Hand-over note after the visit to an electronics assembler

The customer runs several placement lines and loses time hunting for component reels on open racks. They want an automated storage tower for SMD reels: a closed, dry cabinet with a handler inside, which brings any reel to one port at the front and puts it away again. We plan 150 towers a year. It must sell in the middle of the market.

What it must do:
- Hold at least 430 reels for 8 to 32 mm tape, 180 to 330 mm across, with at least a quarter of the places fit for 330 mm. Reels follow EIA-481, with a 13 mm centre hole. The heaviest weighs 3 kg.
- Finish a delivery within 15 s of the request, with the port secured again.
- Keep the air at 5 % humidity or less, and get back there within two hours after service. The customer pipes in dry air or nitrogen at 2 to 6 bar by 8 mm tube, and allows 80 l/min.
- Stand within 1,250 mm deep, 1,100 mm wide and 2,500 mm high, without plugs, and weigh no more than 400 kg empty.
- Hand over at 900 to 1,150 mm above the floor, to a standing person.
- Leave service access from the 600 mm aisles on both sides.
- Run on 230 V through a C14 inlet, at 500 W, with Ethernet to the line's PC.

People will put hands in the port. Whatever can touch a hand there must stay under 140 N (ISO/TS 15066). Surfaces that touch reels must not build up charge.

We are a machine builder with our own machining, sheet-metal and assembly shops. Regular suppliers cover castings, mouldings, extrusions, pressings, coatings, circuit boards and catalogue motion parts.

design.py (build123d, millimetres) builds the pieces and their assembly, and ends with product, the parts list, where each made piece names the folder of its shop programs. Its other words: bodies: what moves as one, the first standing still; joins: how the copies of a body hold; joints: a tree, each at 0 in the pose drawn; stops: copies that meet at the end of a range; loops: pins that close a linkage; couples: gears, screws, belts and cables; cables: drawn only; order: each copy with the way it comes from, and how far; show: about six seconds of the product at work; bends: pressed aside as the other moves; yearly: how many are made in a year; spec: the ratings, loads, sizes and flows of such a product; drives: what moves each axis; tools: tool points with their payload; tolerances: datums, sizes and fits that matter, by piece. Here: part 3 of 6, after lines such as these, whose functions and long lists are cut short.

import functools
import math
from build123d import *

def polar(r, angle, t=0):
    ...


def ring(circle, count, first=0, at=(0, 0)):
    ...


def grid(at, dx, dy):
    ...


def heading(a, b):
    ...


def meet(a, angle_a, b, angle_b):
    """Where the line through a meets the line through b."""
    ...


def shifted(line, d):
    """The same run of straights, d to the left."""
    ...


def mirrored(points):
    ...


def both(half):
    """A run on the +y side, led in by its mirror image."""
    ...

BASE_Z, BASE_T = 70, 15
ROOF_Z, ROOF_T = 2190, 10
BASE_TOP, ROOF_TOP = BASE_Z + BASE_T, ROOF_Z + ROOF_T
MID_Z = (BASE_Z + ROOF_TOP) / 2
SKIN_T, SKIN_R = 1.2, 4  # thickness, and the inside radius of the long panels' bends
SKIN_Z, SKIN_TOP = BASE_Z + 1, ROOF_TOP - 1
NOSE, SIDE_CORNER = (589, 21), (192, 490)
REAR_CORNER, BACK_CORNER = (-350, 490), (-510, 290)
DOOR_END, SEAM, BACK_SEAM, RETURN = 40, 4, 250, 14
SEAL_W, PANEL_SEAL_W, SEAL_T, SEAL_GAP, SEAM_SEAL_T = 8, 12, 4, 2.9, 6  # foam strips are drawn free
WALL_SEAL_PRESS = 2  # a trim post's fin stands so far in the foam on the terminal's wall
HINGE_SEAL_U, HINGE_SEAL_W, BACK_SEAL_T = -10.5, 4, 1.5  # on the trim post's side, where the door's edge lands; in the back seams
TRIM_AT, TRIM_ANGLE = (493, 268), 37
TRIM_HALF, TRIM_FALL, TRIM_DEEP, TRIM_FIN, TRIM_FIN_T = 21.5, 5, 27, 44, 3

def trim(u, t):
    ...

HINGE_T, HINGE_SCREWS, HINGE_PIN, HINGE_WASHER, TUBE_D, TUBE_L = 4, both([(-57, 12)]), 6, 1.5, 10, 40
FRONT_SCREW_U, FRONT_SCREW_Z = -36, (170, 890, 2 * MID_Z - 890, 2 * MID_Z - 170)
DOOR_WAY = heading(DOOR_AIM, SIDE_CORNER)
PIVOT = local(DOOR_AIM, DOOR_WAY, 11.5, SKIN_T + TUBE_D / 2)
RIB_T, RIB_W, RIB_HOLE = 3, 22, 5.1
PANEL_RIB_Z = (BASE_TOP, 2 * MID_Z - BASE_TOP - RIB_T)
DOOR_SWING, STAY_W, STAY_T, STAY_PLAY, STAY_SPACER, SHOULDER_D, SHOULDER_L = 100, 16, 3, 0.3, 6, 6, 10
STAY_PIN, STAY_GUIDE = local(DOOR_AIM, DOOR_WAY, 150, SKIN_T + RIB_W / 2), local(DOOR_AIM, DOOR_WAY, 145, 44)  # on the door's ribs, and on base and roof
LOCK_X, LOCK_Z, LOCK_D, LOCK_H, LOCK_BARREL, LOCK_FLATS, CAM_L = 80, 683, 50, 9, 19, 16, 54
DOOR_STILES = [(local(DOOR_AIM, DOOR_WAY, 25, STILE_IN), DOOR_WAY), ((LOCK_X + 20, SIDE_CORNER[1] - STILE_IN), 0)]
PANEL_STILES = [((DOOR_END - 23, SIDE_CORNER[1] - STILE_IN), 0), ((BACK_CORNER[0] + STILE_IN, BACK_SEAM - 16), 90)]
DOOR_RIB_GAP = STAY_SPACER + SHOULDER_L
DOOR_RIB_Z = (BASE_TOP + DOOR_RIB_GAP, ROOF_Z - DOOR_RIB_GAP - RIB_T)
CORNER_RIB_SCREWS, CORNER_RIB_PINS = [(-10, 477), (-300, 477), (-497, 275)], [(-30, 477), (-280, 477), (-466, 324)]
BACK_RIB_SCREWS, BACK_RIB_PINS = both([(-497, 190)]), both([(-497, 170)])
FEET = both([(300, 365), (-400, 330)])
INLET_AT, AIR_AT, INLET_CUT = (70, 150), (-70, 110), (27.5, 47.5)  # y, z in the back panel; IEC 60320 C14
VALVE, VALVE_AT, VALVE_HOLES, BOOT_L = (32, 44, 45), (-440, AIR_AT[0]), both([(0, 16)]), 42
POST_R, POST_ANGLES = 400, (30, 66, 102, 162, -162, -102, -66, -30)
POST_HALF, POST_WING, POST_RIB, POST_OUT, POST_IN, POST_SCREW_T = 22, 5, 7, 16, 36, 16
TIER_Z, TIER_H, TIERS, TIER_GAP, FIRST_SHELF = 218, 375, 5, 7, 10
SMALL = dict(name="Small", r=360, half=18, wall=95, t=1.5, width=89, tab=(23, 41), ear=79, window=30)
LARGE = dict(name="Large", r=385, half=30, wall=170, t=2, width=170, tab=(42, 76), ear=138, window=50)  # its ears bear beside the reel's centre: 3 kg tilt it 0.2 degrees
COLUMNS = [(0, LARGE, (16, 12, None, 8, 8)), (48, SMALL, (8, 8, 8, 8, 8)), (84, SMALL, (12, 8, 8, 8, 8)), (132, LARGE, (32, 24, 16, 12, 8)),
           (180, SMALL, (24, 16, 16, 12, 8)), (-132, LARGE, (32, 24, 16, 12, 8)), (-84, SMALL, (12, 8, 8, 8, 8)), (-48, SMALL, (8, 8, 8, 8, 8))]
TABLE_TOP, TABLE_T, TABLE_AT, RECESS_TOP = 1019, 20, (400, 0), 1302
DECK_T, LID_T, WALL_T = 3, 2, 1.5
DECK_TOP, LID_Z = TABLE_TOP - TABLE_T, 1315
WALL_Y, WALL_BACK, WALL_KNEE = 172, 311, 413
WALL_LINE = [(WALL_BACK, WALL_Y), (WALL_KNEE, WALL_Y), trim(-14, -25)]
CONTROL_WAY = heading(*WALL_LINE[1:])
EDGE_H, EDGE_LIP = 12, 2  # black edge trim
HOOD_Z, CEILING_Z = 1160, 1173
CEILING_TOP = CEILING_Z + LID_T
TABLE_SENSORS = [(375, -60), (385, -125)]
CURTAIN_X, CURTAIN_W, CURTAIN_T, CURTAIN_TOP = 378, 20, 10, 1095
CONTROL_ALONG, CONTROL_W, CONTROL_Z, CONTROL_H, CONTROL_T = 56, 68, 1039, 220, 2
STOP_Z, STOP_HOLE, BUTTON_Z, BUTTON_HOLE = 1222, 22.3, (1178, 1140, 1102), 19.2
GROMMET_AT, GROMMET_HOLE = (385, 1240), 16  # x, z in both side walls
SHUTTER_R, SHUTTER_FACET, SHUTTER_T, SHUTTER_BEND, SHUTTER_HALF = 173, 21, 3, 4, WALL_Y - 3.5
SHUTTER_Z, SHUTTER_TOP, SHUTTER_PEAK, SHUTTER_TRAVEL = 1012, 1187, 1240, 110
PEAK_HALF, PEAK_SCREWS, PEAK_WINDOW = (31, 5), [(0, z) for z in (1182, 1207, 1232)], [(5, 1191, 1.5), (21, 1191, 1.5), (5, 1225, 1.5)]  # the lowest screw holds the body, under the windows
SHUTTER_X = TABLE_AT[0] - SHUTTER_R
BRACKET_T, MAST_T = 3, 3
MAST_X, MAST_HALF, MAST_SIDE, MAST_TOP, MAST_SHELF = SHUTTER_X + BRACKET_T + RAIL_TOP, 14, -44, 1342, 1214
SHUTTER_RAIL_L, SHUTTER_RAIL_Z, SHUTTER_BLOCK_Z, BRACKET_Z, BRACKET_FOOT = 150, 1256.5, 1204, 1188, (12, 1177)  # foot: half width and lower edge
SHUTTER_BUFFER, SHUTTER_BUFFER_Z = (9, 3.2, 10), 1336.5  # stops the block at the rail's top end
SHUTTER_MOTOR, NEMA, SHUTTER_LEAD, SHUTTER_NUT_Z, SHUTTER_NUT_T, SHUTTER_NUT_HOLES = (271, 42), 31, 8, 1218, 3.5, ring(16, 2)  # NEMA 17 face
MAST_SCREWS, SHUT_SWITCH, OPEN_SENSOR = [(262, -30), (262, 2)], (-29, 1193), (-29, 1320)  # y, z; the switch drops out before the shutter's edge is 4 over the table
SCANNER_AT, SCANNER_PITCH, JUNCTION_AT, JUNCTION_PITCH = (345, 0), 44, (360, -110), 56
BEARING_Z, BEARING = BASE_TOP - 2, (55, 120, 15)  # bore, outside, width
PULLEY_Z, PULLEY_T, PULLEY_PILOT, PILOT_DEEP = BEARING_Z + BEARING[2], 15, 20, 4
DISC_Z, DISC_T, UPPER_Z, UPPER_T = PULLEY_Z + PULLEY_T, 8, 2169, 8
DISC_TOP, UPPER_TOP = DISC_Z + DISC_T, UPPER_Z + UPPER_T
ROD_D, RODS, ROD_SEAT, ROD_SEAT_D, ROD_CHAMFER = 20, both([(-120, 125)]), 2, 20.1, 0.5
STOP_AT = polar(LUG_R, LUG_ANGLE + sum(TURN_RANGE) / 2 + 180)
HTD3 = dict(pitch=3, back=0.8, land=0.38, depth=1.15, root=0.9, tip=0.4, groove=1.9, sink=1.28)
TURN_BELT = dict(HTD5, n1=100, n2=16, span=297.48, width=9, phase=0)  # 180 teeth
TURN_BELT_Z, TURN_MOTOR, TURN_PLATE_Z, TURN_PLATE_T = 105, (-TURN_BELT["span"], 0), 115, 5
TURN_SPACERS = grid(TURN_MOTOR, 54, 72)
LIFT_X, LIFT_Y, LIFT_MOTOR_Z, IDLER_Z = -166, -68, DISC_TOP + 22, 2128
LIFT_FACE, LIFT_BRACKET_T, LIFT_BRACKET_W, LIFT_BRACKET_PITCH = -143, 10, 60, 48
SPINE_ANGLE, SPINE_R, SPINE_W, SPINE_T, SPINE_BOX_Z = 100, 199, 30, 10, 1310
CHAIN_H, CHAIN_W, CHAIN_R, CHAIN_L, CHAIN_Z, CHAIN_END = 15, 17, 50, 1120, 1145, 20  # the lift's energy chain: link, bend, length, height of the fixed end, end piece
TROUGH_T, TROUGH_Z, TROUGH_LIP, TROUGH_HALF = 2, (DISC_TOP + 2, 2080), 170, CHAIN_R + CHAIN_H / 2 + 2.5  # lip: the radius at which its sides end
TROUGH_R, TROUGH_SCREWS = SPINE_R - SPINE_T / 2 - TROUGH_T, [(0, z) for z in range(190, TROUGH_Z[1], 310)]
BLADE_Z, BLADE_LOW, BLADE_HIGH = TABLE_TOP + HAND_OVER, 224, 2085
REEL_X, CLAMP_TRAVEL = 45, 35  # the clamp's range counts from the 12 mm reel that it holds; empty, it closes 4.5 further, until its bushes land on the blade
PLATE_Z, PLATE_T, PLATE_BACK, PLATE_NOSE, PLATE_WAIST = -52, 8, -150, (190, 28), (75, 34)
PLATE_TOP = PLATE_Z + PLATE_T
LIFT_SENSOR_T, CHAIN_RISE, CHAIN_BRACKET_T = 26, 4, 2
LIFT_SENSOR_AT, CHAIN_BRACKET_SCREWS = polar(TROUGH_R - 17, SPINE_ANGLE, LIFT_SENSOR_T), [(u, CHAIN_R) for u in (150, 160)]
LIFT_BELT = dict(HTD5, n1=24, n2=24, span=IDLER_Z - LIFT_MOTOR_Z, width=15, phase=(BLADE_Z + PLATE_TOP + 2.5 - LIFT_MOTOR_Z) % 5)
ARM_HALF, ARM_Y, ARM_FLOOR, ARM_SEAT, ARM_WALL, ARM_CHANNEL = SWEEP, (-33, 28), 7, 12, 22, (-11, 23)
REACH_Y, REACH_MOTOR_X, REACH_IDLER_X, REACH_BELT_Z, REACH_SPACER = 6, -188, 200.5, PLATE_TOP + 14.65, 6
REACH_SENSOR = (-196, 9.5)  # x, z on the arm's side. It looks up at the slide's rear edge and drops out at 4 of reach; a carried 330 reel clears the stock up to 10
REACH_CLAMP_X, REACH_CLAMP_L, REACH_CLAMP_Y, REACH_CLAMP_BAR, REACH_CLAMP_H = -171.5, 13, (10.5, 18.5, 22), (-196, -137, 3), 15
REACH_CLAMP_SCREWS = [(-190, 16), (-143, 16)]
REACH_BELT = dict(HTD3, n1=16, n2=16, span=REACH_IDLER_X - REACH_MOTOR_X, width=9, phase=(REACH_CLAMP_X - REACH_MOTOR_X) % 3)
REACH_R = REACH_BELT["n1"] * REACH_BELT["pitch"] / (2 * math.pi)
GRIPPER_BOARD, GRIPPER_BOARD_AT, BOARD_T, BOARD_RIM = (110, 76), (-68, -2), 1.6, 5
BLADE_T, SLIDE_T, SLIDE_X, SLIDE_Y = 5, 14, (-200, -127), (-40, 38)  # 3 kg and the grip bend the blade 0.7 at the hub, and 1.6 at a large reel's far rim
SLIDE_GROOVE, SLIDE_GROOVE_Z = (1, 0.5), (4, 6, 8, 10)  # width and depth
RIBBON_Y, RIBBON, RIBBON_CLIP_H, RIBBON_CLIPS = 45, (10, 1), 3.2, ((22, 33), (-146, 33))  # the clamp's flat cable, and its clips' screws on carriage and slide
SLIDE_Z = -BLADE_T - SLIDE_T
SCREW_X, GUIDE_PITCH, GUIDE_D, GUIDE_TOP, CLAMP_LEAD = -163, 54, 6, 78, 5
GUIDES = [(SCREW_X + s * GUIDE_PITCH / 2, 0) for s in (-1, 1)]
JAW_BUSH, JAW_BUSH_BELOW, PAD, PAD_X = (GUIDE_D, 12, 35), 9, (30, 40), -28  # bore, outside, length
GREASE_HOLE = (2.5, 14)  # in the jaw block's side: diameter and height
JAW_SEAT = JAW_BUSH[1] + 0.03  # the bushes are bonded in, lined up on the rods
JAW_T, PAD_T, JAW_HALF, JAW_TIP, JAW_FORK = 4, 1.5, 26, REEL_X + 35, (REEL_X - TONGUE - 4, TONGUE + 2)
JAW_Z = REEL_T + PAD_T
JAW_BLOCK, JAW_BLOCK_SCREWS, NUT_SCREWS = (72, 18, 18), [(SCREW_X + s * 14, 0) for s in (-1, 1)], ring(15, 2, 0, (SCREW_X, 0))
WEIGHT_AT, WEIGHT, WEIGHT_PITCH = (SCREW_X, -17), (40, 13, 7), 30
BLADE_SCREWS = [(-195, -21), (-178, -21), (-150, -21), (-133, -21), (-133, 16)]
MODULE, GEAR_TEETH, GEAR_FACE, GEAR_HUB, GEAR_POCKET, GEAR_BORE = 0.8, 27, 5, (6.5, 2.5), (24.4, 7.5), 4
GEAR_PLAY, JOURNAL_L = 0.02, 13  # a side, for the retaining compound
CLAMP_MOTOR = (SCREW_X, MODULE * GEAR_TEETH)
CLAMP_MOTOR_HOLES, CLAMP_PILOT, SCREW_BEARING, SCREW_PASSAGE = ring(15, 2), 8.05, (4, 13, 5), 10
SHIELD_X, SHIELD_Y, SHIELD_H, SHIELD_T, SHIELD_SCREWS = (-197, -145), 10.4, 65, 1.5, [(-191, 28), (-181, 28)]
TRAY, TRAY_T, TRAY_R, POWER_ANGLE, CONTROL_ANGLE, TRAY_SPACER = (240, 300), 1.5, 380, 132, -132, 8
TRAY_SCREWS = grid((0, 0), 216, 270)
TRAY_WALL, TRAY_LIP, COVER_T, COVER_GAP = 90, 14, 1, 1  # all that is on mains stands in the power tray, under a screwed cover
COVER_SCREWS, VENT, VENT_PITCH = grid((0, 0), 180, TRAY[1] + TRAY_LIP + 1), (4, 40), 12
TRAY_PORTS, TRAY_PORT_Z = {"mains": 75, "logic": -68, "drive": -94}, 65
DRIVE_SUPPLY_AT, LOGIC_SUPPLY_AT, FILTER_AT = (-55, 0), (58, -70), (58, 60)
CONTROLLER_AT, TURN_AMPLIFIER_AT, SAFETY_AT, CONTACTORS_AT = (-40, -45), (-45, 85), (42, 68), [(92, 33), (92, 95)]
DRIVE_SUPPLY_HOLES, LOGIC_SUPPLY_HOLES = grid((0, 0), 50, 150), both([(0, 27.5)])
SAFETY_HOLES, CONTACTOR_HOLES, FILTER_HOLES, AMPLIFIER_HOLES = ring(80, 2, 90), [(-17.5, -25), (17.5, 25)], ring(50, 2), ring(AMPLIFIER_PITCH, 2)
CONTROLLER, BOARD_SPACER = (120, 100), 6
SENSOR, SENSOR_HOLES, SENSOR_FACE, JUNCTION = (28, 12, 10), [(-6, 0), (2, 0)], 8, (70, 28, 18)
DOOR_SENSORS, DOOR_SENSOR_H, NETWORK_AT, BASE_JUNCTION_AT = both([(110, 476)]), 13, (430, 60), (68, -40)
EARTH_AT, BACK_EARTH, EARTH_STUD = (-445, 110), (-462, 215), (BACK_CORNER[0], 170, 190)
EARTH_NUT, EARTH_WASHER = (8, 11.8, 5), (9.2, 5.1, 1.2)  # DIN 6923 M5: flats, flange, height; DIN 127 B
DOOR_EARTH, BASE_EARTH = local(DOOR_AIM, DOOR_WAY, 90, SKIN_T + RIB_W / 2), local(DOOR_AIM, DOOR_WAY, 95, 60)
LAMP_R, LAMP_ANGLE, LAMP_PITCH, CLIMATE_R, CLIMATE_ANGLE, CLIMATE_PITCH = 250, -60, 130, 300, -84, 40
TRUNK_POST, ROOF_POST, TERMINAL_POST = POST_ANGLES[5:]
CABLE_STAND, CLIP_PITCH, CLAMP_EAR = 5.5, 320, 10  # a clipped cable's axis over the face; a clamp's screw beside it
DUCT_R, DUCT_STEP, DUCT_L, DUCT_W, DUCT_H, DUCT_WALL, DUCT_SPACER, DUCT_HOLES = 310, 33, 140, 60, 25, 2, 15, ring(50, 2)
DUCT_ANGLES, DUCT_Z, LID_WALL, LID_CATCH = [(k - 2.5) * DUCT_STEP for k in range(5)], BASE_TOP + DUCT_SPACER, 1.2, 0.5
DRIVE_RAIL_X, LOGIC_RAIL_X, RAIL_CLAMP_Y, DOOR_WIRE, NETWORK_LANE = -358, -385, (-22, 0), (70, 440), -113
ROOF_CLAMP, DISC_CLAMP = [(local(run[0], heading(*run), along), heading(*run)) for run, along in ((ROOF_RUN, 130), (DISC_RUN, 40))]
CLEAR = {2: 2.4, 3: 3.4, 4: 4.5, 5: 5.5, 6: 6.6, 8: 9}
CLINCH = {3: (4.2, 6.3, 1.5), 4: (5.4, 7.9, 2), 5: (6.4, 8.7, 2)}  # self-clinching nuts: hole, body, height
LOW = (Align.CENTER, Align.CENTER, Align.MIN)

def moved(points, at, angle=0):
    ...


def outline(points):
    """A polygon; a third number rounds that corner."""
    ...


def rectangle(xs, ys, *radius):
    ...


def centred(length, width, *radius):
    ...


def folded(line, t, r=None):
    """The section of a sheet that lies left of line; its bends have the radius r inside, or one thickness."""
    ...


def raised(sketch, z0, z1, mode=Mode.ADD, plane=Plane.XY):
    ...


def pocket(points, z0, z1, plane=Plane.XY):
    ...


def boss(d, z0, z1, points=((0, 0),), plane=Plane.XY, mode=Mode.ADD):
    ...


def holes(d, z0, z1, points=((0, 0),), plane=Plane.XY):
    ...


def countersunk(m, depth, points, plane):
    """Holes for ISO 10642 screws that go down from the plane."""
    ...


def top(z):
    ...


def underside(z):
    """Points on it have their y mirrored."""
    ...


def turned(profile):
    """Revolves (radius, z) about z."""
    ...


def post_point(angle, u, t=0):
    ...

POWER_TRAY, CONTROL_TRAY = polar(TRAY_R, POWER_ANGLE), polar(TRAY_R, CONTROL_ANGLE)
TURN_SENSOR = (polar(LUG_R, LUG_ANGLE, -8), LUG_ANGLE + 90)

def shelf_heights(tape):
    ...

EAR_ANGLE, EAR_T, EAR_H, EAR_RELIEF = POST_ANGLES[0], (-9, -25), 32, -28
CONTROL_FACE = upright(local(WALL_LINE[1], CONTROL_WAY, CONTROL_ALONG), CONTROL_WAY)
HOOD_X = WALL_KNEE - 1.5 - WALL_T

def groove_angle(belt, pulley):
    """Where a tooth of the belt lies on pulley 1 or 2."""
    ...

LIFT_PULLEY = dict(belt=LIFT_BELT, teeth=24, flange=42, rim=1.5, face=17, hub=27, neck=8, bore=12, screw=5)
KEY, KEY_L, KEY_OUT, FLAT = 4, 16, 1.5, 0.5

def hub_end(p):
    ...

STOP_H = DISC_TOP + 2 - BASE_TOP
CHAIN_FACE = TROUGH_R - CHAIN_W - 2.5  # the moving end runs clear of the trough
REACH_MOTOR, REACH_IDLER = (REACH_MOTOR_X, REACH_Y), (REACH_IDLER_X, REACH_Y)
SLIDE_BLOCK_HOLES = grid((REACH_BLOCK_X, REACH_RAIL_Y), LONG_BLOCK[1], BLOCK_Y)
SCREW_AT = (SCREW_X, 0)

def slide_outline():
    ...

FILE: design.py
def gear_pocket():
    with BuildSketch() as sketch:
        with Locations((SCREW_X, CLAMP_MOTOR[1] / 2)):
            SlotCenterToCenter(CLAMP_MOTOR[1], GEAR_POCKET[0], 90)
    return sketch.sketch


def make_slide():
    with BuildPart() as part:
        raised(slide_outline(), 0, SLIDE_T)
        raised(gear_pocket(), 0, GEAR_POCKET[1], Mode.SUBTRACT)
        holes(SCREW_PASSAGE, 0, SLIDE_T, [SCREW_AT])
        holes(SCREW_BEARING[1], SLIDE_T - SCREW_BEARING[2], SLIDE_T, [SCREW_AT])
        holes(CLAMP_PILOT, 0, SLIDE_T, [CLAMP_MOTOR])
        holes(CLEAR[2], 0, SLIDE_T, moved(CLAMP_MOTOR_HOLES, CLAMP_MOTOR))
        holes(4.2, 0, GEAR_POCKET[1] + 2, moved(CLAMP_MOTOR_HOLES, CLAMP_MOTOR))
        holes(GUIDE_D - 0.03, 0, SLIDE_T, GUIDES)
        holes(CLEAR[3], 0, SLIDE_T, SLIDE_BLOCK_HOLES + REACH_CLAMP_SCREWS)
        holes(6, SLIDE_T - 5, SLIDE_T, SLIDE_BLOCK_HOLES + REACH_CLAMP_SCREWS)
        holes(3, 0, SLIDE_T, BLADE_SCREWS + SHIELD_SCREWS + [RIBBON_CLIPS[1]])
        for z in SLIDE_GROOVE_Z:
            pocket(rectangle(SLIDE_X, (SLIDE_Y[0], SLIDE_Y[0] + SLIDE_GROOVE[1])), z - SLIDE_GROOVE[0] / 2, z + SLIDE_GROOVE[0] / 2)
    return part.part


def jaw_outline():
    (root, fork), back = JAW_FORK, SLIDE_X[0]
    tip = [(root, fork, 12), (JAW_TIP, fork, 3), (JAW_TIP, JAW_HALF - 4, 4), (REEL_X - 30, JAW_HALF - 4, 30), (REEL_X - 45, JAW_HALF, 20)]
    return [*both(tip), (-141, JAW_HALF, 5), (-141, SHIELD_Y - 1, 2), (back, SHIELD_Y - 1, 3), (back, -JAW_HALF, 4)]


def make_blade():
    with BuildPart() as part:
        raised(outline(jaw_outline()), 0, BLADE_T)
        holes(SCREW_PASSAGE, 0, BLADE_T, [SCREW_AT])
        holes(GUIDE_D + 0.4, 0, BLADE_T, GUIDES)
        countersunk(3, BLADE_T, BLADE_SCREWS, top(BLADE_T))
    return part.part


WEIGHT_SCREWS = ring(WEIGHT_PITCH, 2, 0, WEIGHT_AT)


def make_upper_jaw():
    with BuildPart() as part:
        raised(outline(jaw_outline()), 0, JAW_T)
        holes(8.5, 0, JAW_T, [SCREW_AT])
        holes(JAW_BUSH[1] + 0.4, 0, JAW_T, GUIDES)
        holes(3, 0, JAW_T, WEIGHT_SCREWS)
        countersunk(3, JAW_T, JAW_BLOCK_SCREWS, underside(0))
    return part.part


def make_jaw_pad():
    with BuildPart() as part:
        raised(centred(*PAD, 4), 0, PAD_T)
    return part.part


def jaw_block_outline():
    return centred(*JAW_BLOCK[:2], 1.5)


def make_jaw_block():
    height, back = JAW_BLOCK[2], (-SCREW_X, 0)
    with BuildPart() as part:
        raised(jaw_block_outline(), 0, height)
        holes(JAW_SEAT, 0, height, moved(GUIDES, back))
        holes(9.1, 0, height)
        holes(GREASE_HOLE[0], 0, JAW_BLOCK[1] / 2, [(0, GREASE_HOLE[1])], Plane.XZ)
        holes(3, 0, height, moved(JAW_BLOCK_SCREWS + NUT_SCREWS, back))
    return part.part


def make_jaw_weight():
    with BuildPart() as part:
        with BuildSketch():
            RectangleRounded(*WEIGHT[:2], 3)
        extrude(amount=WEIGHT[2])
        countersunk(3, WEIGHT[2], ring(WEIGHT_PITCH, 2), top(WEIGHT[2]))
    return part.part


def make_guide_rod():
    with BuildPart() as part:
        boss(GUIDE_D, 0, GUIDE_TOP - SLIDE_Z)
        chamfer(part.edges().filter_by(GeomType.CIRCLE), 0.5)
    return part.part


def make_clamp_screw():
    """Two starts."""
    length, r, half, deep = GUIDE_TOP + BLADE_T, 3, 0.75, 0.8
    with BuildPart() as groove:
        with BuildLine() as path:
            Helix(CLAMP_LEAD, CLAMP_LEAD, r)
        sweep(Plane.XZ * outline([(r + 0.2, -half), (r + 0.2, half), (r - deep, half / 2), (r - deep, -half / 2)]), path.wire(), is_frenet=True)
    with BuildPart() as part:
        turned([(0, -JOURNAL_L), (GEAR_BORE / 2, -JOURNAL_L), (GEAR_BORE / 2, 0), (r, 0), (r, length - 0.6), (r - 0.6, length), (0, length)])
        pocket(rectangle((GEAR_BORE / 2 - FLAT, GEAR_BORE), (-GEAR_BORE, GEAR_BORE)), -JOURNAL_L, -SCREW_BEARING[2])
        for z in range(BLADE_T + 1, length + 1, CLAMP_LEAD):
            for angle in (20, 200):
                add(Pos(0, 0, z) * Rot(0, 0, angle) * groove.part, mode=Mode.SUBTRACT)
    return part.part


def make_clamp_nut():
    with BuildPart() as part:
        turned([(3.02, -12), (4.5, -12), (4.5, 0), (10, 0), (10, 3.5, 0.5), (3.02, 3.5)])
        holes(CLEAR[3], 0, 3.5, moved(NUT_SCREWS, (-SCREW_X, 0)))
    return part.part


BACKLASH = 0.08


def gear_bore():
    with BuildSketch() as sketch:
        Circle(GEAR_BORE / 2 + GEAR_PLAY)
        with Locations((GEAR_BORE - FLAT + GEAR_PLAY, 0)):
            Rectangle(GEAR_BORE, GEAR_BORE, mode=Mode.SUBTRACT)
    return sketch.sketch


def make_clamp_gear():
    pitch = MODULE * GEAR_TEETH / 2
    base, root, tip = pitch * math.cos(math.radians(20)), pitch - 1.25 * MODULE, pitch + MODULE

    def half(r):  # half the angle that a tooth takes at radius r
        involute = [math.tan(a) - a for a in (math.radians(20), math.acos(min(base / r, 1)))]
        return math.degrees((math.pi * MODULE / 2 - BACKLASH) / (2 * pitch) + involute[0] - involute[1])

    radii = [root, *[base + (tip - base) * k / 3 for k in range(4)]]
    flank = [(r, -half(r)) for r in radii] + [(r, half(r)) for r in radii[::-1]]
    with BuildPart() as part:
        raised(outline([polar(r, a + 360 * k / GEAR_TEETH) for k in range(GEAR_TEETH) for r, a in flank]), 0, GEAR_FACE)
        boss(GEAR_HUB[0], GEAR_FACE, GEAR_FACE + GEAR_HUB[1])
        raised(gear_bore(), 0, GEAR_FACE + GEAR_HUB[1], Mode.SUBTRACT)
    return part.part


def make_shield():
    x0, x1 = SHIELD_X
    with BuildPart() as part:
        raised(outline([(x0, 4), (x1, 4, 2), (x1, SHIELD_H, 16), (x0 + 12, SHIELD_H, 5), (x0, SHIELD_H - 9, 5)]), -SHIELD_Y - SHIELD_T, -SHIELD_Y, plane=Plane.XZ)
        raised(folded([(SHIELD_Y, 5), (SHIELD_Y, 0), (SLIDE_Y[1] - 3, 0)], SHIELD_T), x0, x0 + 22, plane=Plane.YZ)
        raised(folded([(x0 - 3, SHIELD_Y + 12), (x0 - 3, SHIELD_Y), (x0 + 1, SHIELD_Y)], SHIELD_T), 10, SHIELD_H - 14)
        holes(CLEAR[3], 0, SHIELD_T, SHIELD_SCREWS)
    return part.part


REACH_SLOT = (REACH_Y + REACH_R - HTD3["land"] - 0.06, 1.3, 9.5)  # inner face, width, depth
REACH_TEETH = [(REACH_CLAMP_X + (k - 1.5) * HTD3["pitch"], REACH_SLOT[0] - 0.2) for k in range(4)]
REACH_TOOTH = 2


def reach_clamp_outlines():
    """The bar, and the block under it."""
    ends = (REACH_CLAMP_X - REACH_CLAMP_L / 2, REACH_CLAMP_X + REACH_CLAMP_L / 2)
    return outline(rectangle(REACH_CLAMP_BAR, REACH_CLAMP_Y[::2])), outline(rectangle(ends, REACH_CLAMP_Y))


def make_reach_belt_clamp():
    (bar, block), t, (y, w, deep) = reach_clamp_outlines(), REACH_CLAMP_BAR[2], REACH_SLOT
    with BuildPart() as part:
        raised(bar, -t, 0)
        raised(block, -REACH_CLAMP_H, -t)
        pocket(rectangle(REACH_CLAMP_BAR, (y, y + w)), -REACH_CLAMP_H, deep - REACH_CLAMP_H)
        holes(REACH_TOOTH, -REACH_CLAMP_H, deep - REACH_CLAMP_H, REACH_TEETH)
        holes(3, -t, 0, REACH_CLAMP_SCREWS)
    return part.part


# ---------------------------------------------------------------- electrics
CONTROLLER_HOLES = grid(CONTROLLER_AT, CONTROLLER[0] - 2 * BOARD_RIM, CONTROLLER[1] - 2 * BOARD_RIM)
POWER_M4 = moved(DRIVE_SUPPLY_HOLES, DRIVE_SUPPLY_AT) + moved(FILTER_HOLES, FILTER_AT) + moved(LOGIC_SUPPLY_HOLES, LOGIC_SUPPLY_AT)
JUNCTION_HOLES = ring(JUNCTION_PITCH, 2)
CONTROL_M4 = moved(AMPLIFIER_HOLES, TURN_AMPLIFIER_AT) + moved(SAFETY_HOLES, SAFETY_AT) + [p for at in CONTACTORS_AT for p in moved(CONTACTOR_HOLES, at)]
TRAY_NUTS = CONTROLLER_HOLES + moved(JUNCTION_HOLES, BASE_JUNCTION_AT)

def make_control_tray():
    half = TRAY[1] / 2
    with BuildPart() as part:
        raised(folded([(-half, 14), (-half, 0), (half, 0), (half, 14)], TRAY_T), -TRAY[0] / 2, TRAY[0] / 2, plane=Plane.YZ)
        holes(CLEAR[4], 0, TRAY_T, TRAY_SCREWS + CONTROL_M4)
        holes(CLINCH[3][0], 0, TRAY_T, TRAY_NUTS)
    return part.part


def make_power_tray():
    half, lip = TRAY[1] / 2, TRAY_WALL - TRAY_T
    with BuildPart() as part:
        raised(folded([(-half - TRAY_LIP, lip), (-half, lip), (-half, 0), (half, 0), (half, lip), (half + TRAY_LIP, lip)], TRAY_T), -TRAY[0] / 2, TRAY[0] / 2, plane=Plane.YZ)
        holes(CLEAR[4], 0, TRAY_T, TRAY_SCREWS + POWER_M4)
        holes(CLINCH[4][0], lip, TRAY_WALL, COVER_SCREWS)
        holes(GROMMET_HOLE, -half, TRAY_T - half, [(x, TRAY_T + TRAY_PORT_Z) for x in TRAY_PORTS.values()], Plane.XZ)
    return part.part


def make_power_cover():  # air comes in low at the sides and leaves by the top, through slots too narrow for a finger
    half, length = TRAY[0] / 2 + COVER_GAP, TRAY[1] / 2 + TRAY_LIP
    with BuildPart() as part:
        raised(folded([(-half, -TRAY_WALL), (-half, 0), (half, 0), (half, -TRAY_WALL)], COVER_T), -length, length, plane=Plane.XZ)
        holes(CLEAR[4], 0, COVER_T, COVER_SCREWS)
        with BuildSketch():
            with GridLocations(half, VENT_PITCH, 2, 17):
                SlotOverall(*VENT[::-1])
        extrude(amount=COVER_T, mode=Mode.SUBTRACT)
        with BuildSketch(Plane.YZ):
            with Locations((0, VENT[1] / 2 + 10 - TRAY_WALL)), GridLocations(VENT_PITCH, 0, 17, 1):
                SlotOverall(*VENT[::-1], 90)
        extrude(amount=half + COVER_T, both=True, mode=Mode.SUBTRACT)
    return part.part


def make_case(size, points, m=4, deep=6):
    """A bought unit in a case, screwed from below."""
    with BuildPart() as part:
        with BuildSketch():
            RectangleRounded(*size[:2], 2)
        extrude(amount=size[2])
        holes(m, 0, deep, points)
    return part.part


def make_lugged_case(size, points, m):
    """A bought unit in a case, screwed down through counterbores that leave 5 under the heads."""
    with BuildPart() as part:
        with BuildSketch():
            RectangleRounded(*size[:2], 1.5)
        extrude(amount=size[2])
        holes(CLEAR[m], 0, size[2], points)
        holes(2 * m, 5, size[2], points)
    return part.part


def make_sensor(height, at_end=False):
    """The sunk disc is the active face, on top or at the end; the cable leaves by the other end."""
    nose = SENSOR[0] / 2
    with BuildPart() as part:
        add(make_lugged_case((*SENSOR[:2], height), SENSOR_HOLES, 3))
        holes(SENSOR_FACE, -0.2, 0, [(0, height / 2) if at_end else (nose - SENSOR_FACE / 2 - 0.5, 0)], Plane.YZ.offset(nose) if at_end else top(height))
    return part.part


def make_inlet():
    w, h = INLET_CUT
    with BuildPart() as part:
        raised(outline(rectangle((-15.5, 15.5), (-25.75, 25.75), 2)), 0, 3)
        raised(outline(rectangle((0.15 - w / 2, w / 2 - 0.15), (0.15 - h / 2, h / 2 - 0.15), 2)), -26, 0)
        for y in (-h / 2 - 0.5, h / 2 - 1):  # catches
            raised(outline(rectangle((-5, 5), (y, y + 1.5))), -SKIN_T - 2, -SKIN_T)
        pocket([(-12, -21.5, 1), (12, -21.5, 1), (12, -10), (7, -5), (-7, -5), (-12, -10)], -14, 3)
        for x, y in ((-7, -15), (7, -15), (0, -11)):
            raised(outline(rectangle((x - 1, x + 1), (y - 2, y + 2))), -14, 0)
        pocket(rectangle((-10, 10), (-3, 3)), 2, 3)
        raised(outline(rectangle((-10, 10), (7, 21), 1)), 3, 6)
    return part.part


INLET_CORES = ((7.4, 10), (3.4, -15))  # holes in the boot for the mains and the earth lead, and their heights


def make_inlet_boot():  # drawn free: it stretches 5 % over the inlet's body
    w, h = [size - 2.2 for size in INLET_CUT]
    with BuildPart() as part:
        raised(centred(w + 5, h + 5, 4.5), -BOOT_L, -5)
        raised(centred(w, h, 2), 2.5 - BOOT_L, -5, Mode.SUBTRACT)
        for d, y in INLET_CORES:
            holes(d, -BOOT_L, -5, [(0, y)])
    return part.part


def make_purge_valve():
    """The tube comes in from -x; the gas leaves by a silencer."""
    port = [(0, AIR_AT[1] - BASE_TOP)]
    with BuildPart() as part:
        raised(centred(*VALVE[:2], 2), 0, 5)
        raised(centred(VALVE[0], 22, 2), 5, VALVE[2])
        boss(14, -VALVE[0] / 2 - 8, VALVE[0] / 2 + 18, port, Plane.YZ)
        holes(8, -VALVE[0] / 2 - 8, -VALVE[0] / 2, port, Plane.YZ)
        holes(CLEAR[3], 0, 5, VALVE_HOLES)
    return part.part


def make_air_fitting():
    with BuildPart() as part:
        with BuildSketch():
            RegularPolygon(8.5, 6, major_radius=False)
        extrude(amount=5)
        boss(14, -20, 8)
        holes(8, -20, 8)
    return part.part


def make_gland():
    with BuildPart() as part:
        with BuildSketch():
            RegularPolygon(7.5, 6, major_radius=False)
        extrude(amount=3.5)
        turned([(3.6, -8), (6, -8), (6, 5.5), (8.3, 5.5), (8.3, 16), (6, 22), (3.6, 22)])
        holes(7.2, -8, 22)
    return part.part


def make_ring_terminal():
    with BuildPart() as part:
        raised(outline(rectangle((-5, 18), (-5, 5), 4.5)), 0, 1)
        boss(5, 8, 18, [(0, 2.5)], Plane.YZ)
        holes(5.3, 0, 1)
    return part.part


def make_network_plug():
    with BuildPart() as part:
        Box(32, 13, 10, align=(Align.MIN, Align.CENTER, Align.MIN))
    return part.part


# ---------------------------------------------------------------- standard parts
def socket(m, z, depth):
    with BuildSketch(top(z)) as key:
        RegularPolygon({2: 1.5, 3: 2, 4: 2.5, 5: 3, 6: 4, 8: 5, 10: 5}[m] / 2, 6, major_radius=False)
    extrude(key.sketch, amount=-depth, mode=Mode.SUBTRACT)


def make_screw(name):
    kind, size = name.split(" M")
    m, length = map(int, size.split("x"))
    r = m / 2
    head = {"ISO4762": lambda d=0.75 * m + 0.5 - 0.1 * (m == 2): [(r, 0), (d, 0), (d, 0.9 * m), (d - 0.1 * m, m)],
            "ISO7380": lambda d=0.95 * m - 0.45 * (m == 6): [(r, 0), (d, 0), (d, 0.08 * m), (0.8 * d, 0.35 * m), (0.45 * d, 0.55 * m)],
            "ISO10642": lambda: [(r, -0.62 * m), (1.12 * m, 0)],
            "ISO4026": lambda: [(r, 0)]}[kind]()
    with BuildPart() as part:
        turned([(0, -length), (0.8 * r, -length), (r, 0.2 * r - length), *head, (0, head[-1][1])])
        socket(m, head[-1][1], 0.35 * m)
    return part.part


def make_nut(across, bore, height):
    with BuildPart() as part:
        with BuildSketch():
            RegularPolygon(across / 2, 6, major_radius=False)
            Circle(bore / 2, mode=Mode.SUBTRACT)
        extrude(amount=height)
    return part.part


def make_lock_nut():
    """ISO 7040 M5."""
    with BuildPart() as part:
        add(make_nut(8, 5, 4.7))
        turned([(2.5, 4.7), (3.75, 4.7), (3.2, 6.2), (2.5, 6.2)])
    return part.part


def make_flange_nut():
    across, flange, height = EARTH_NUT
    with BuildPart() as part:
        add(make_nut(across, 5, height))
        turned([(2.5, 0), (flange / 2, 0), (flange / 2, 1), (across / 2 - 0.2, 1.9), (2.5, 1.9)])
    return part.part


def make_clinch_nut(m):
    hole, body, height = CLINCH[m]
    with BuildPart() as part:
        turned([(m / 2, -0.9), (hole / 2, -0.9), (hole / 2, 0), (body / 2, 0), (body / 2, height), (m / 2, height)])
    return part.part


def make_shoulder_screw():
    """ISO 7379; the shoulder seats on z = 0."""
    r, head = SHOULDER_D / 2, SHOULDER_L + 4.5
    with BuildPart() as part:
        turned([(0, -9.5), (2, -9.5), (2.5, -9), (2.5, -2.4), (1.93, -2.4), (1.93, 0), (r, 0), (r, SHOULDER_L), (5, SHOULDER_L), (5, head - 0.4), (4.6, head), (0, head)])
        socket(5, head, 2.4)
    return part.part


def make_clinch_stud():
    with BuildPart() as part:
        turned([(0, 0), (2.5, 0), (2.5, 11.4), (1.9, 12), (0, 12)])
    return part.part


def make_cable_clip():
    """The cable runs along x."""
    with BuildPart() as part:
        raised(centred(13, 13, 1), 0, 1.2)
        boss(10.6, -3, 3, [(0, CABLE_STAND)], Plane.YZ)
        holes(8.4, -3, 3, [(0, CABLE_STAND)], Plane.YZ)
    return part.part


def make_cable_clamp():
    """The cable runs along x."""
    with BuildPart() as part:
        raised(outline(rectangle((-5, 5), (0, CLAMP_EAR + 4))), 0, 2)
        boss(2 * CABLE_STAND, -5, 5, [(0, CABLE_STAND)], Plane.YZ)
        raised(outline(rectangle((-5, 5), (-3, 0))), 0, 2)
        holes(8.2, -5, 5, [(0, CABLE_STAND)], Plane.YZ)
        holes(CLEAR[3], 0, 2, [(0, CLAMP_EAR)])
    return part.part


def make_duct():
    """The cables run along x; the lid catches in a groove on each side."""
    half, groove = DUCT_W / 2, DUCT_W / 2 - LID_CATCH - 0.1
    side = [(0, half), (DUCT_H - 6, half), (DUCT_H - 6, groove), (DUCT_H - 4, groove), (DUCT_H - 4, half), (DUCT_H, half), (DUCT_H, half - DUCT_WALL), (DUCT_WALL, half - DUCT_WALL)]
    with BuildPart() as part:
        raised(outline([(y, z) for z, y in both(side)]), -DUCT_L / 2, DUCT_L / 2, plane=Plane.YZ)
        holes(CLEAR[4], 0, DUCT_WALL, DUCT_HOLES)
    return part.part


def make_duct_lid():
    half, barb = DUCT_W / 2, DUCT_W / 2 - LID_CATCH
    side = [(LID_WALL, half + LID_WALL), (-5.9, half + LID_WALL), (-5.9, half + 0.2), (-4.4, barb), (-4.05, barb), (-4.05, half + 0.05), (0, half + 0.05)]
    with BuildPart() as part:
        raised(outline([(y, z) for z, y in both(side)]), -DUCT_L / 2, DUCT_L / 2, plane=Plane.YZ)
    return part.part


def make_dowel(d, length):
    with BuildPart() as part:
        boss(d, 0, length)
        chamfer(part.edges().filter_by(GeomType.CIRCLE), d / 10)
    return part.part


def make_key():
    with BuildPart() as part:
        Box(KEY, KEY, KEY_L, align=LOW)
    return part.part


def make_foot():
    with BuildPart() as part:
        turned([(0, 0), (30, 0), (30, 7, 2), (12, 20, 3), (6, 20), (6, 111), (0, 111)])
        with BuildSketch(top(24)):
            RegularPolygon(8.5, 6, major_radius=False)
        extrude(amount=7)
    return part.part


# ---------------------------------------------------------------- where every copy stands
def at(point, z, angle=0):
    return Pos(*point, z) * Rot(0, 0, angle)


def frame(origin, x, z):
    return Plane(origin, x_dir=x, z_dir=z).location


def up(points, z, place=Location()):
    return [place * Pos(*p, z) for p in points]


def down(points, z, place=Location()):
    return [place * Pos(*p, z) * Rot(180, 0, 0) for p in points]


def and_flipped(places):
    """A left piece is the right one, upside down."""
    return [*places, *[FLIP * p for p in places]]


def set_screw(pulley, place, tip, length):
    return [place * Pos(tip + length, 0, hub_end(pulley) + pulley["neck"] / 2) * Rot(0, 90, 0)]


O, X, Y, Z = (0, 0), (1, 0, 0), (0, 1, 0), (0, 0, 1)
NX, NY, NZ = (-1, 0, 0), (0, -1, 0), (0, 0, -1)
FLIP, OVER = Pos(0, 0, 2 * MID_Z) * Rot(180, 0, 0), Rot(180, 0, 0)
B = Pos(0, 0, BLADE_Z)
ARM = B * Pos(0, 0, PLATE_TOP)
TRAY_Z = BASE_TOP + TRAY_SPACER
POWER, CONTROL = at(POWER_TRAY, TRAY_Z + TRAY_T, POWER_ANGLE), at(CONTROL_TRAY, TRAY_Z + TRAY_T, CONTROL_ANGLE)
CONTROLLER_PLACE, GRIPPER_BOARD_PLACE = CONTROL * at(CONTROLLER_AT, BOARD_SPACER), B * at(GRIPPER_BOARD_AT, PLATE_Z - BOARD_SPACER) * OVER
TURN_BELT_PLACE, TURN_GEAR = at(O, TURN_BELT_Z, 180), at(TURN_MOTOR, TURN_PLATE_Z + TURN_PLATE_T) * OVER
TURN_PINION_PLACE = TURN_BELT_PLACE * at((TURN_BELT["span"], 0), 0, groove_angle(TURN_BELT, 2))
LIFT_BELT_PLACE, LIFT_GEAR = frame((LIFT_X, LIFT_Y, LIFT_MOTOR_Z), Z, X), frame((LIFT_FACE, LIFT_Y, LIFT_MOTOR_Z), Y, NX)
LIFT_PULLEY_PLACE = LIFT_BELT_PLACE * at(O, 0, groove_angle(LIFT_BELT, 1))
LIFT_IDLER_PLACE = LIFT_BELT_PLACE * at((LIFT_BELT["span"], 0), 0, groove_angle(LIFT_BELT, 2))
LIFT_SHAFT, LIFT_SHAFT_L = LIFT_PULLEY_PLACE * Pos(0, 0, LIFT_FACE - LIFT_X) * OVER, LIFT_FACE - LIFT_X - hub_end(LIFT_PULLEY)
REACH_BELT_PLACE, REACH_GEAR = B * at(REACH_MOTOR, REACH_BELT_Z), ARM * at(REACH_MOTOR, -REACH_SPACER)
REACH_PULLEY_PLACE = REACH_BELT_PLACE * at(O, 0, groove_angle(REACH_BELT, 1))
REACH_IDLER_PLACE = REACH_BELT_PLACE * at((REACH_BELT["span"], 0), 0, groove_angle(REACH_BELT, 2))
REACH_CORE_L = 2 * (REACH_BELT_Z - PLATE_TOP - ARM_FLOOR)
CLAMP_GEAR_Z = -BLADE_T - SCREW_BEARING[2] - GEAR_HUB[1] - GEAR_FACE
JAW_TOP = JAW_Z + JAW_T
SPINE, TROUGH, CHAIN_BRACKET = at(polar(SPINE_R, SPINE_ANGLE), 0, SPINE_ANGLE), at(polar(TROUGH_R, SPINE_ANGLE), 0, SPINE_ANGLE), ARM * at(O, 0, SPINE_ANGLE)
CHAIN_ENDS = [TROUGH * Pos(-CHAIN_W / 2, -CHAIN_R, CHAIN_Z), CHAIN_BRACKET * Pos(CHAIN_FACE + CHAIN_W / 2, CHAIN_R, CHAIN_RISE)]
RIBBON_SEATS = [ARM * at(RIBBON_CLIPS[0], 0), B * at(RIBBON_CLIPS[1], -BLADE_T)]
CABLE_CLAMPS = [at(point, z, angle) * OVER for (point, angle), z in ((ROOF_CLAMP, ROOF_Z), (DISC_CLAMP, UPPER_Z))] + [at((DRIVE_RAIL_X, y), BASE_TOP, 90) for y in RAIL_CLAMP_Y]
DUCTS = [at(polar(DUCT_R, angle), DUCT_Z, angle + 90) for angle in DUCT_ANGLES]
BASE_CLIPS = [CONTROL * at((NETWORK_LANE, 50), 0, 90), *[at((LOGIC_RAIL_X, y), BASE_TOP, 90) for y in RAIL_CLAMP_Y],
              at((DOOR_WIRE[0], DOOR_WIRE[1] - 20), BASE_TOP, 90), *[at((x, -DOOR_WIRE[1]), BASE_TOP) for x in (40, -80)]]
COVER_Z, JAW_BUSH_Z = TRAY_WALL - TRAY_T, JAW_Z - JAW_BUSH_BELOW
SHUTTER_RAIL, SHUTTER_BACK = frame((MAST_X, 0, SHUTTER_RAIL_Z), Z, NX), frame((SHUTTER_X - SHUTTER_T, 0, 0), NY, NX)
CONTROLS = CONTROL_FACE.location * Pos(0, 0, CONTROL_T)
STOP, BUTTONS = CONTROLS * Pos(0, STOP_Z), [CONTROLS * Pos(0, z) for z in BUTTON_Z]
LOCKS = [frame((LOCK_X, s * SIDE_CORNER[1], z), NX, (0, s, 0)) for s in (1, -1) for z in (LOCK_Z, 2 * MID_Z - LOCK_Z)]
FINS = [frame((trim(FRONT_SCREW_U, -TRIM_HALF)[0], s * trim(FRONT_SCREW_U, -TRIM_HALF)[1], z), Z, (*polar(1, s * (TRIM_ANGLE + 90)), 0)) for s in (1, -1) for z in FRONT_SCREW_Z]
HINGES = and_flipped([at(TRIM_AT, z, TRIM_ANGLE) for z in (BASE_Z - HINGE_T, ROOF_TOP)])
WALL_SEAL_AT = meet(shifted(WALL_LINE, WALL_T + SEAM_SEAL_T / 2)[2], CONTROL_WAY, trim(WALL_SEAL_PRESS - SEAL_W / 2 - TRIM_FIN, 0), TRIM_ANGLE + 90)
SENSORS = {"Turn sensor": [at(TURN_SENSOR[0], BASE_TOP + 16, TURN_SENSOR[1])], "Door sensor": [at(p, BASE_TOP) for p in DOOR_SENSORS[::-1]],
           "Lift sensor": [ARM * at(LIFT_SENSOR_AT, 0, SPINE_ANGLE)], "Reach sensor": [ARM * frame((REACH_SENSOR[0], ARM_Y[1], REACH_SENSOR[1]), Z, Y)],
           "Shutter switch": [frame((MAST_X, *SHUT_SWITCH), Y, NX)], "Shutter sensor": [frame((MAST_X, *OPEN_SENSOR), Y, NX)]}
JUNCTIONS = {"Base junction box": [CONTROL * at(BASE_JUNCTION_AT, 0)], "Column junction box": [TROUGH * frame((0, 0, SPINE_BOX_Z), Z, NX)],
             "Terminal junction box": [at(JUNCTION_AT, CEILING_TOP)]}
LAMP, CLIMATE = [at(polar(r, a), ROOF_Z, a + 90) * OVER for r, a in ((LAMP_R, LAMP_ANGLE), (CLIMATE_R, CLIMATE_ANGLE))]
LUG_Z = BASE_TOP + EARTH_NUT[2]
EARTHS = [at(EARTH_AT, LUG_Z, -90), *[at((BASE_EARTH[0], s * BASE_EARTH[1]), LUG_Z, s * (DOOR_WAY + 180)) for s in (1, -1)],
          *[at((DOOR_EARTH[0], s * DOOR_EARTH[1]), DOOR_RIB_Z[0] + RIB_T, s * (DOOR_WAY + 180)) for s in (1, -1)], at(BACK_EARTH, LUG_Z, -90), frame(EARTH_STUD, NZ, X) * Pos(0, 0, SKIN_T)]
BASE_LUGS = [*EARTHS[:3], EARTHS[5]]
POST_CLIPS = [(angle, -POST_IN, z) for angle, end in ((TRUNK_POST, UPPER_Z), (ROOF_POST, UPPER_Z), (TERMINAL_POST, DECK_TOP)) for z in range(300, end, CLIP_PITCH)]
POST_CLIPS += [(side * TERMINAL_POST, POST_OUT, z) for side in (1, -1) for z in range(160, DECK_TOP, CLIP_PITCH - 50)]  # the terminal's two safety cables run down outside the front posts
SIDE_CABLE = (TROUGH_LIP + 10 - TROUGH_R, -TROUGH_HALF - TROUGH_T)  # the lift amplifier's cable is clipped to the trough's outside
TROUGH_CLIPS = [*[frame((0, 0, z), Z, NX) for z in range(SPINE_BOX_Z + 80, UPPER_Z, CLIP_PITCH)], *[frame((*SIDE_CABLE, z), Z, NY) for z in range(CHAIN_Z - 20, DISC_TOP + 100, -CLIP_PITCH + 30)]]


def door_ends(point, height, angle=0):
    """So high over the base and so far under the roof, z away from the plate: right lower, right upper, left upper, left lower."""
    lower, upper = [[at((point[0], s * point[1]), z, s * angle) for s in (1, -1)] for z in (BASE_TOP + height, ROOF_Z - height)]
    return [lower[0], upper[0] * OVER, upper[1] * OVER, lower[1]]


def seats(angle, z):
    """The two screw places on the posts beside a column, given as (post angle, side)."""
    return [frame((*post_point(a, 0, -side * POST_SCREW_T), z), Z, (*polar(1, a), 0)) for a, side in angle]


MAGAZINES = [(angle, size, tape, TIER_Z + tier * TIER_H) for angle, size, tapes in COLUMNS for tier, tape in enumerate(tapes) if tape]
EARS = [(EAR_ANGLE, 1), (-EAR_ANGLE, -1)]
# reels on the shelves: column, tier, shelves
STOCK = [(48, 2, (3, 4, 5, 6)), (-48, 2, (2, 3, 7, 8)), (0, 3, (0, 1)), (-132, 4, (5,))]


def stock(size):
    return [at(polar(size["r"], angle), z + shelf_heights(tape)[k], angle) for angle, kind, tape, z in MAGAZINES if kind is size
            for column, tier, shelves in STOCK if (column, TIER_Z + tier * TIER_H) == (angle, z) for k in shelves]


PLACES = {
    "Base plate": [at(O, BASE_Z)], "Roof plate": [at(O, ROOF_Z)], "Levelling foot": up(FEET, 0), "Foot nut": up(FEET, BASE_TOP) + down(FEET, BASE_Z),
    "Post": [at(polar(POST_R, a), BASE_TOP, a) for a in POST_ANGLES], "Trim post": and_flipped([at(TRIM_AT, BASE_Z, TRIM_ANGLE)]), "Hinge plate": HINGES,
    "Hinge pin": and_flipped([at(PIVOT, BASE_Z - HINGE_T), at(PIVOT, ROOF_TOP + HINGE_T) * OVER]), "Hinge washer": up(both([PIVOT])[::-1], BASE_Z),
    "Lower front panel": [at(O, SKIN_Z)], "Upper front panel": [at(O, RECESS_TOP + EDGE_LIP)], "Clinch nut": [p * Pos(0, 0, -SKIN_T) * OVER for p in FINS],
    "Front edge trim": [at(O, TABLE_TOP - EDGE_LIP), at(O, RECESS_TOP + EDGE_LIP) * OVER],
    "Door": and_flipped([at(O, SKIN_Z)]), "Door rib": [*[at(O, z) for z in DOOR_RIB_Z], *[at(O, z + RIB_T) * OVER for z in DOOR_RIB_Z[::-1]]],
    "Door stay": door_ends(STAY_PIN, STAY_SPACER, heading(STAY_PIN, STAY_GUIDE)), "Stay pin": [p * OVER for p in door_ends(STAY_PIN, DOOR_RIB_GAP)], "Stay pin nut": door_ends(STAY_PIN, DOOR_RIB_GAP + RIB_T),
    "Stay pin spacer": door_ends(STAY_PIN, SHOULDER_L), "Stay guide pin": door_ends(STAY_GUIDE, 0), "Stay guide spacer": door_ends(STAY_GUIDE, 0),
    "Hinge tube": and_flipped([at(PIVOT, z) for z in (BASE_Z + HINGE_WASHER, ROOF_TOP - HINGE_WASHER - TUBE_L)]), "Door seal": and_flipped([at(O, z) for z in (BASE_Z + 2, ROOF_Z)]),
    "Panel seal": and_flipped([at(O, z) for z in (BASE_TOP - PANEL_SEAL_W, 2 * MID_Z - BASE_TOP)]),
    "Front seal": [at(O, z) for z in (BASE_TOP - SEAL_W, DECK_TOP - DECK_T, RECESS_TOP + EDGE_H, ROOF_Z)],
    "Wall seal": [at((WALL_SEAL_AT[0], s * WALL_SEAL_AT[1]), DECK_TOP, s * CONTROL_WAY + 90) for s in (1, -1)],
    "Seam seal": up(both([(DOOR_END - SEAM + SEAM_SEAL_T / 2, SIDE_CORNER[1] - 9)])[::-1], BASE_TOP),
    "Hinge seal": and_flipped([at(trim(HINGE_SEAL_U, TRIM_HALF + SEAM_SEAL_T / 2), BASE_Z, TRIM_ANGLE + 90)]),
    "Back seal": [at(p, BASE_TOP, 90) for p in both([(BACK_CORNER[0] + RETURN - 4, BACK_SEAM + 0.5 - BACK_SEAL_T / 2)])[::-1]],
    "Lock body": LOCKS, "Lock plug": LOCKS, "Lock nut": [p * Pos(0, 0, -SKIN_T - 4) for p in LOCKS], "Lock cam": [p * Pos(0, 0, -RETURN) for p in LOCKS],
    "Corner panel": and_flipped([at(O, SKIN_Z)]), "Back panel": [at(O, SKIN_Z)], "Back rib": [at(O, z) for z in PANEL_RIB_Z],
    "Front rib": [at(O, DECK_TOP - DECK_T - RIB_T)], "Rib nut": up(CORNER_RIB_SCREWS + mirrored(CORNER_RIB_SCREWS) + BACK_RIB_SCREWS, BASE_TOP + RIB_T),
    "Corner rib": [*[at(O, z) for z in PANEL_RIB_Z], *[at(O, z + RIB_T) * OVER for z in PANEL_RIB_Z]],
    "Door stile": [at((x, s * y), DOOR_RIB_Z[0] + RIB_T, s * angle) for s in (1, -1) for (x, y), angle in DOOR_STILES],
    "Panel stile": [at((x, s * y), PANEL_RIB_Z[0] + RIB_T, s * angle) for (x, y), angle in PANEL_STILES for s in (1, -1)],
    "Mains inlet": [frame((BACK_CORNER[0], *INLET_AT), NY, NX)], "Inlet boot": [frame((BACK_CORNER[0], *INLET_AT), NY, NX)], "Purge valve": [at(VALVE_AT, BASE_TOP)],
    "Air fitting": [frame((BACK_CORNER[0], *AIR_AT), NY, NX)], "Air fitting nut": [frame((BACK_CORNER[0] + SKIN_T, *AIR_AT), Y, X)],
    **{f"{size['name']} back {tape} mm": [at(polar(size["r"], a), z, a) for a, kind, t, z in MAGAZINES if kind is size and t == tape] for _, size, tape, _ in MAGAZINES},
    **{f"{size['name']} shelf": [at(polar(size["r"], a), z + h, a) for a, kind, tape, z in MAGAZINES if kind is size for h in shelf_heights(tape)] for size in (SMALL, LARGE)},
    "Small reel": [B * at((REEL_X, 0), 0), *stock(SMALL)], "Large reel": stock(LARGE),
    "Terminal deck": [at(O, DECK_TOP - DECK_T)], "Terminal lid": [at(O, LID_Z)], "Right wall": [at(O, DECK_TOP)], "Left wall": [at(O, DECK_TOP)], "Port ceiling": [at(O, CEILING_Z)],
    "Mast nut": down(MAST_SCREWS, CEILING_Z), "Ceiling nut": down(ring(JUNCTION_PITCH, 2, 0, JUNCTION_AT), CEILING_Z),
    "Hood": [frame((HOOD_X, 0, HOOD_Z + EDGE_LIP), Z, X)], "Hood edge trim": [at((HOOD_X + WALL_T, 0), HOOD_Z + EDGE_LIP) * OVER],
    "Table": [at(O, TABLE_TOP)], "Table pin": [at(TABLE_AT, TABLE_TOP)], "Table sensor": up(TABLE_SENSORS, TABLE_TOP - 1), "Table sensor nut": down(TABLE_SENSORS, DECK_TOP - DECK_T),
    "Light curtain": up(both([(CURTAIN_X, WALL_Y + CURTAIN_T / 2)]), DECK_TOP), "Grommet": [frame((GROMMET_AT[0], s * WALL_Y, GROMMET_AT[1]), X, (0, s, 0)) for s in (1, -1)],
    "Control plate": [CONTROL_FACE.location * Pos(0, CONTROL_Z)], "Stop button body": [STOP], "Stop button head": [STOP], "Stop button contacts": [STOP],
    "Stop button nut": [STOP * Pos(0, 0, -CONTROL_T - WALL_T - 6)], "Push button": BUTTONS, "Push button nut": [p * Pos(0, 0, -CONTROL_T - WALL_T - 3) for p in BUTTONS],
    "Barcode scanner": [at(SCANNER_AT, CEILING_TOP)], "Shutter": [at(O, SHUTTER_Z)], "Shutter edge": [at(O, SHUTTER_Z)], "Shutter bracket": [Location()], "Shutter mast": [Location()],

    "Shutter buffer": [frame((MAST_X, 0, SHUTTER_BUFFER_Z), Z, NX)], "Shutter washer": up(PEAK_SCREWS, 0, SHUTTER_BACK),
    "Shutter rail": [SHUTTER_RAIL], "Shutter rail block": [SHUTTER_RAIL * Pos(SHUTTER_BLOCK_Z - SHUTTER_RAIL_Z, 0)],
    "Shutter motor": [at(SHUTTER_MOTOR, MAST_SHELF - MAST_T)], "Shutter lead screw": [at(SHUTTER_MOTOR, MAST_SHELF - MAST_T)], "Shutter nut": [at(SHUTTER_MOTOR, SHUTTER_NUT_Z)],
    "Turn bearing outer ring": [at(O, BEARING_Z)], "Turn bearing inner ring": [at(O, BEARING_Z)], "Turn pulley": [at(O, PULLEY_Z)], "Turn belt": [TURN_BELT_PLACE],
    "Turn pinion": [TURN_PINION_PLACE], "Turn motor plate": [at(TURN_MOTOR, TURN_PLATE_Z)], "Motor plate spacer": up(TURN_SPACERS, BASE_TOP),
    "Turn gearbox": [TURN_GEAR], "Turn motor": [TURN_GEAR * Pos(0, 0, -45)], "Turn encoder": [TURN_GEAR * Pos(0, 0, -72)],
    "Turn shaft": [TURN_PINION_PLACE * Pos(0, 0, TURN_PLATE_Z + TURN_PLATE_T - TURN_BELT_Z) * OVER],
    "Stop post": [at(STOP_AT, BASE_TOP)], "Stop buffer": [at(STOP_AT, BASE_TOP + STOP_H - 16)], "Sensor spacer": up(moved(SENSOR_HOLES, *TURN_SENSOR), BASE_TOP),
    "Lower disc": [at(O, DISC_Z)], "Upper disc": [at(O, UPPER_Z)], "Lift rod": up(RODS, DISC_TOP - ROD_SEAT), "Spine": [SPINE * Pos(0, 0, DISC_TOP)],
    "Lower lift buffer": up(RODS, DISC_TOP), "Upper lift buffer": down(RODS, UPPER_Z),
    "Top pivot": [at(O, UPPER_TOP)], "Top housing": [at(O, ROOF_Z)], "Top bearing inner ring": [at(O, ROOF_Z)], "Top bearing outer ring": [at(O, ROOF_Z)],
    "Lift motor bracket": [frame((LIFT_FACE - LIFT_BRACKET_T, LIFT_Y, LIFT_MOTOR_Z), Y, X)], "Lift gearbox": [LIFT_GEAR], "Lift motor": [LIFT_GEAR * Pos(0, 0, -50)],
    "Lift brake": [LIFT_GEAR * Pos(0, 0, -122)], "Lift encoder": [LIFT_GEAR * Pos(0, 0, -152)], "Lift shaft": [LIFT_SHAFT],
    "Lift key": [LIFT_SHAFT * Pos(LIFT_PULLEY["bore"] / 2 + KEY_OUT - KEY / 2, 0, LIFT_SHAFT_L - 1 - KEY_L)], "Lift pulley": [LIFT_PULLEY_PLACE], "Lift belt": [LIFT_BELT_PLACE],
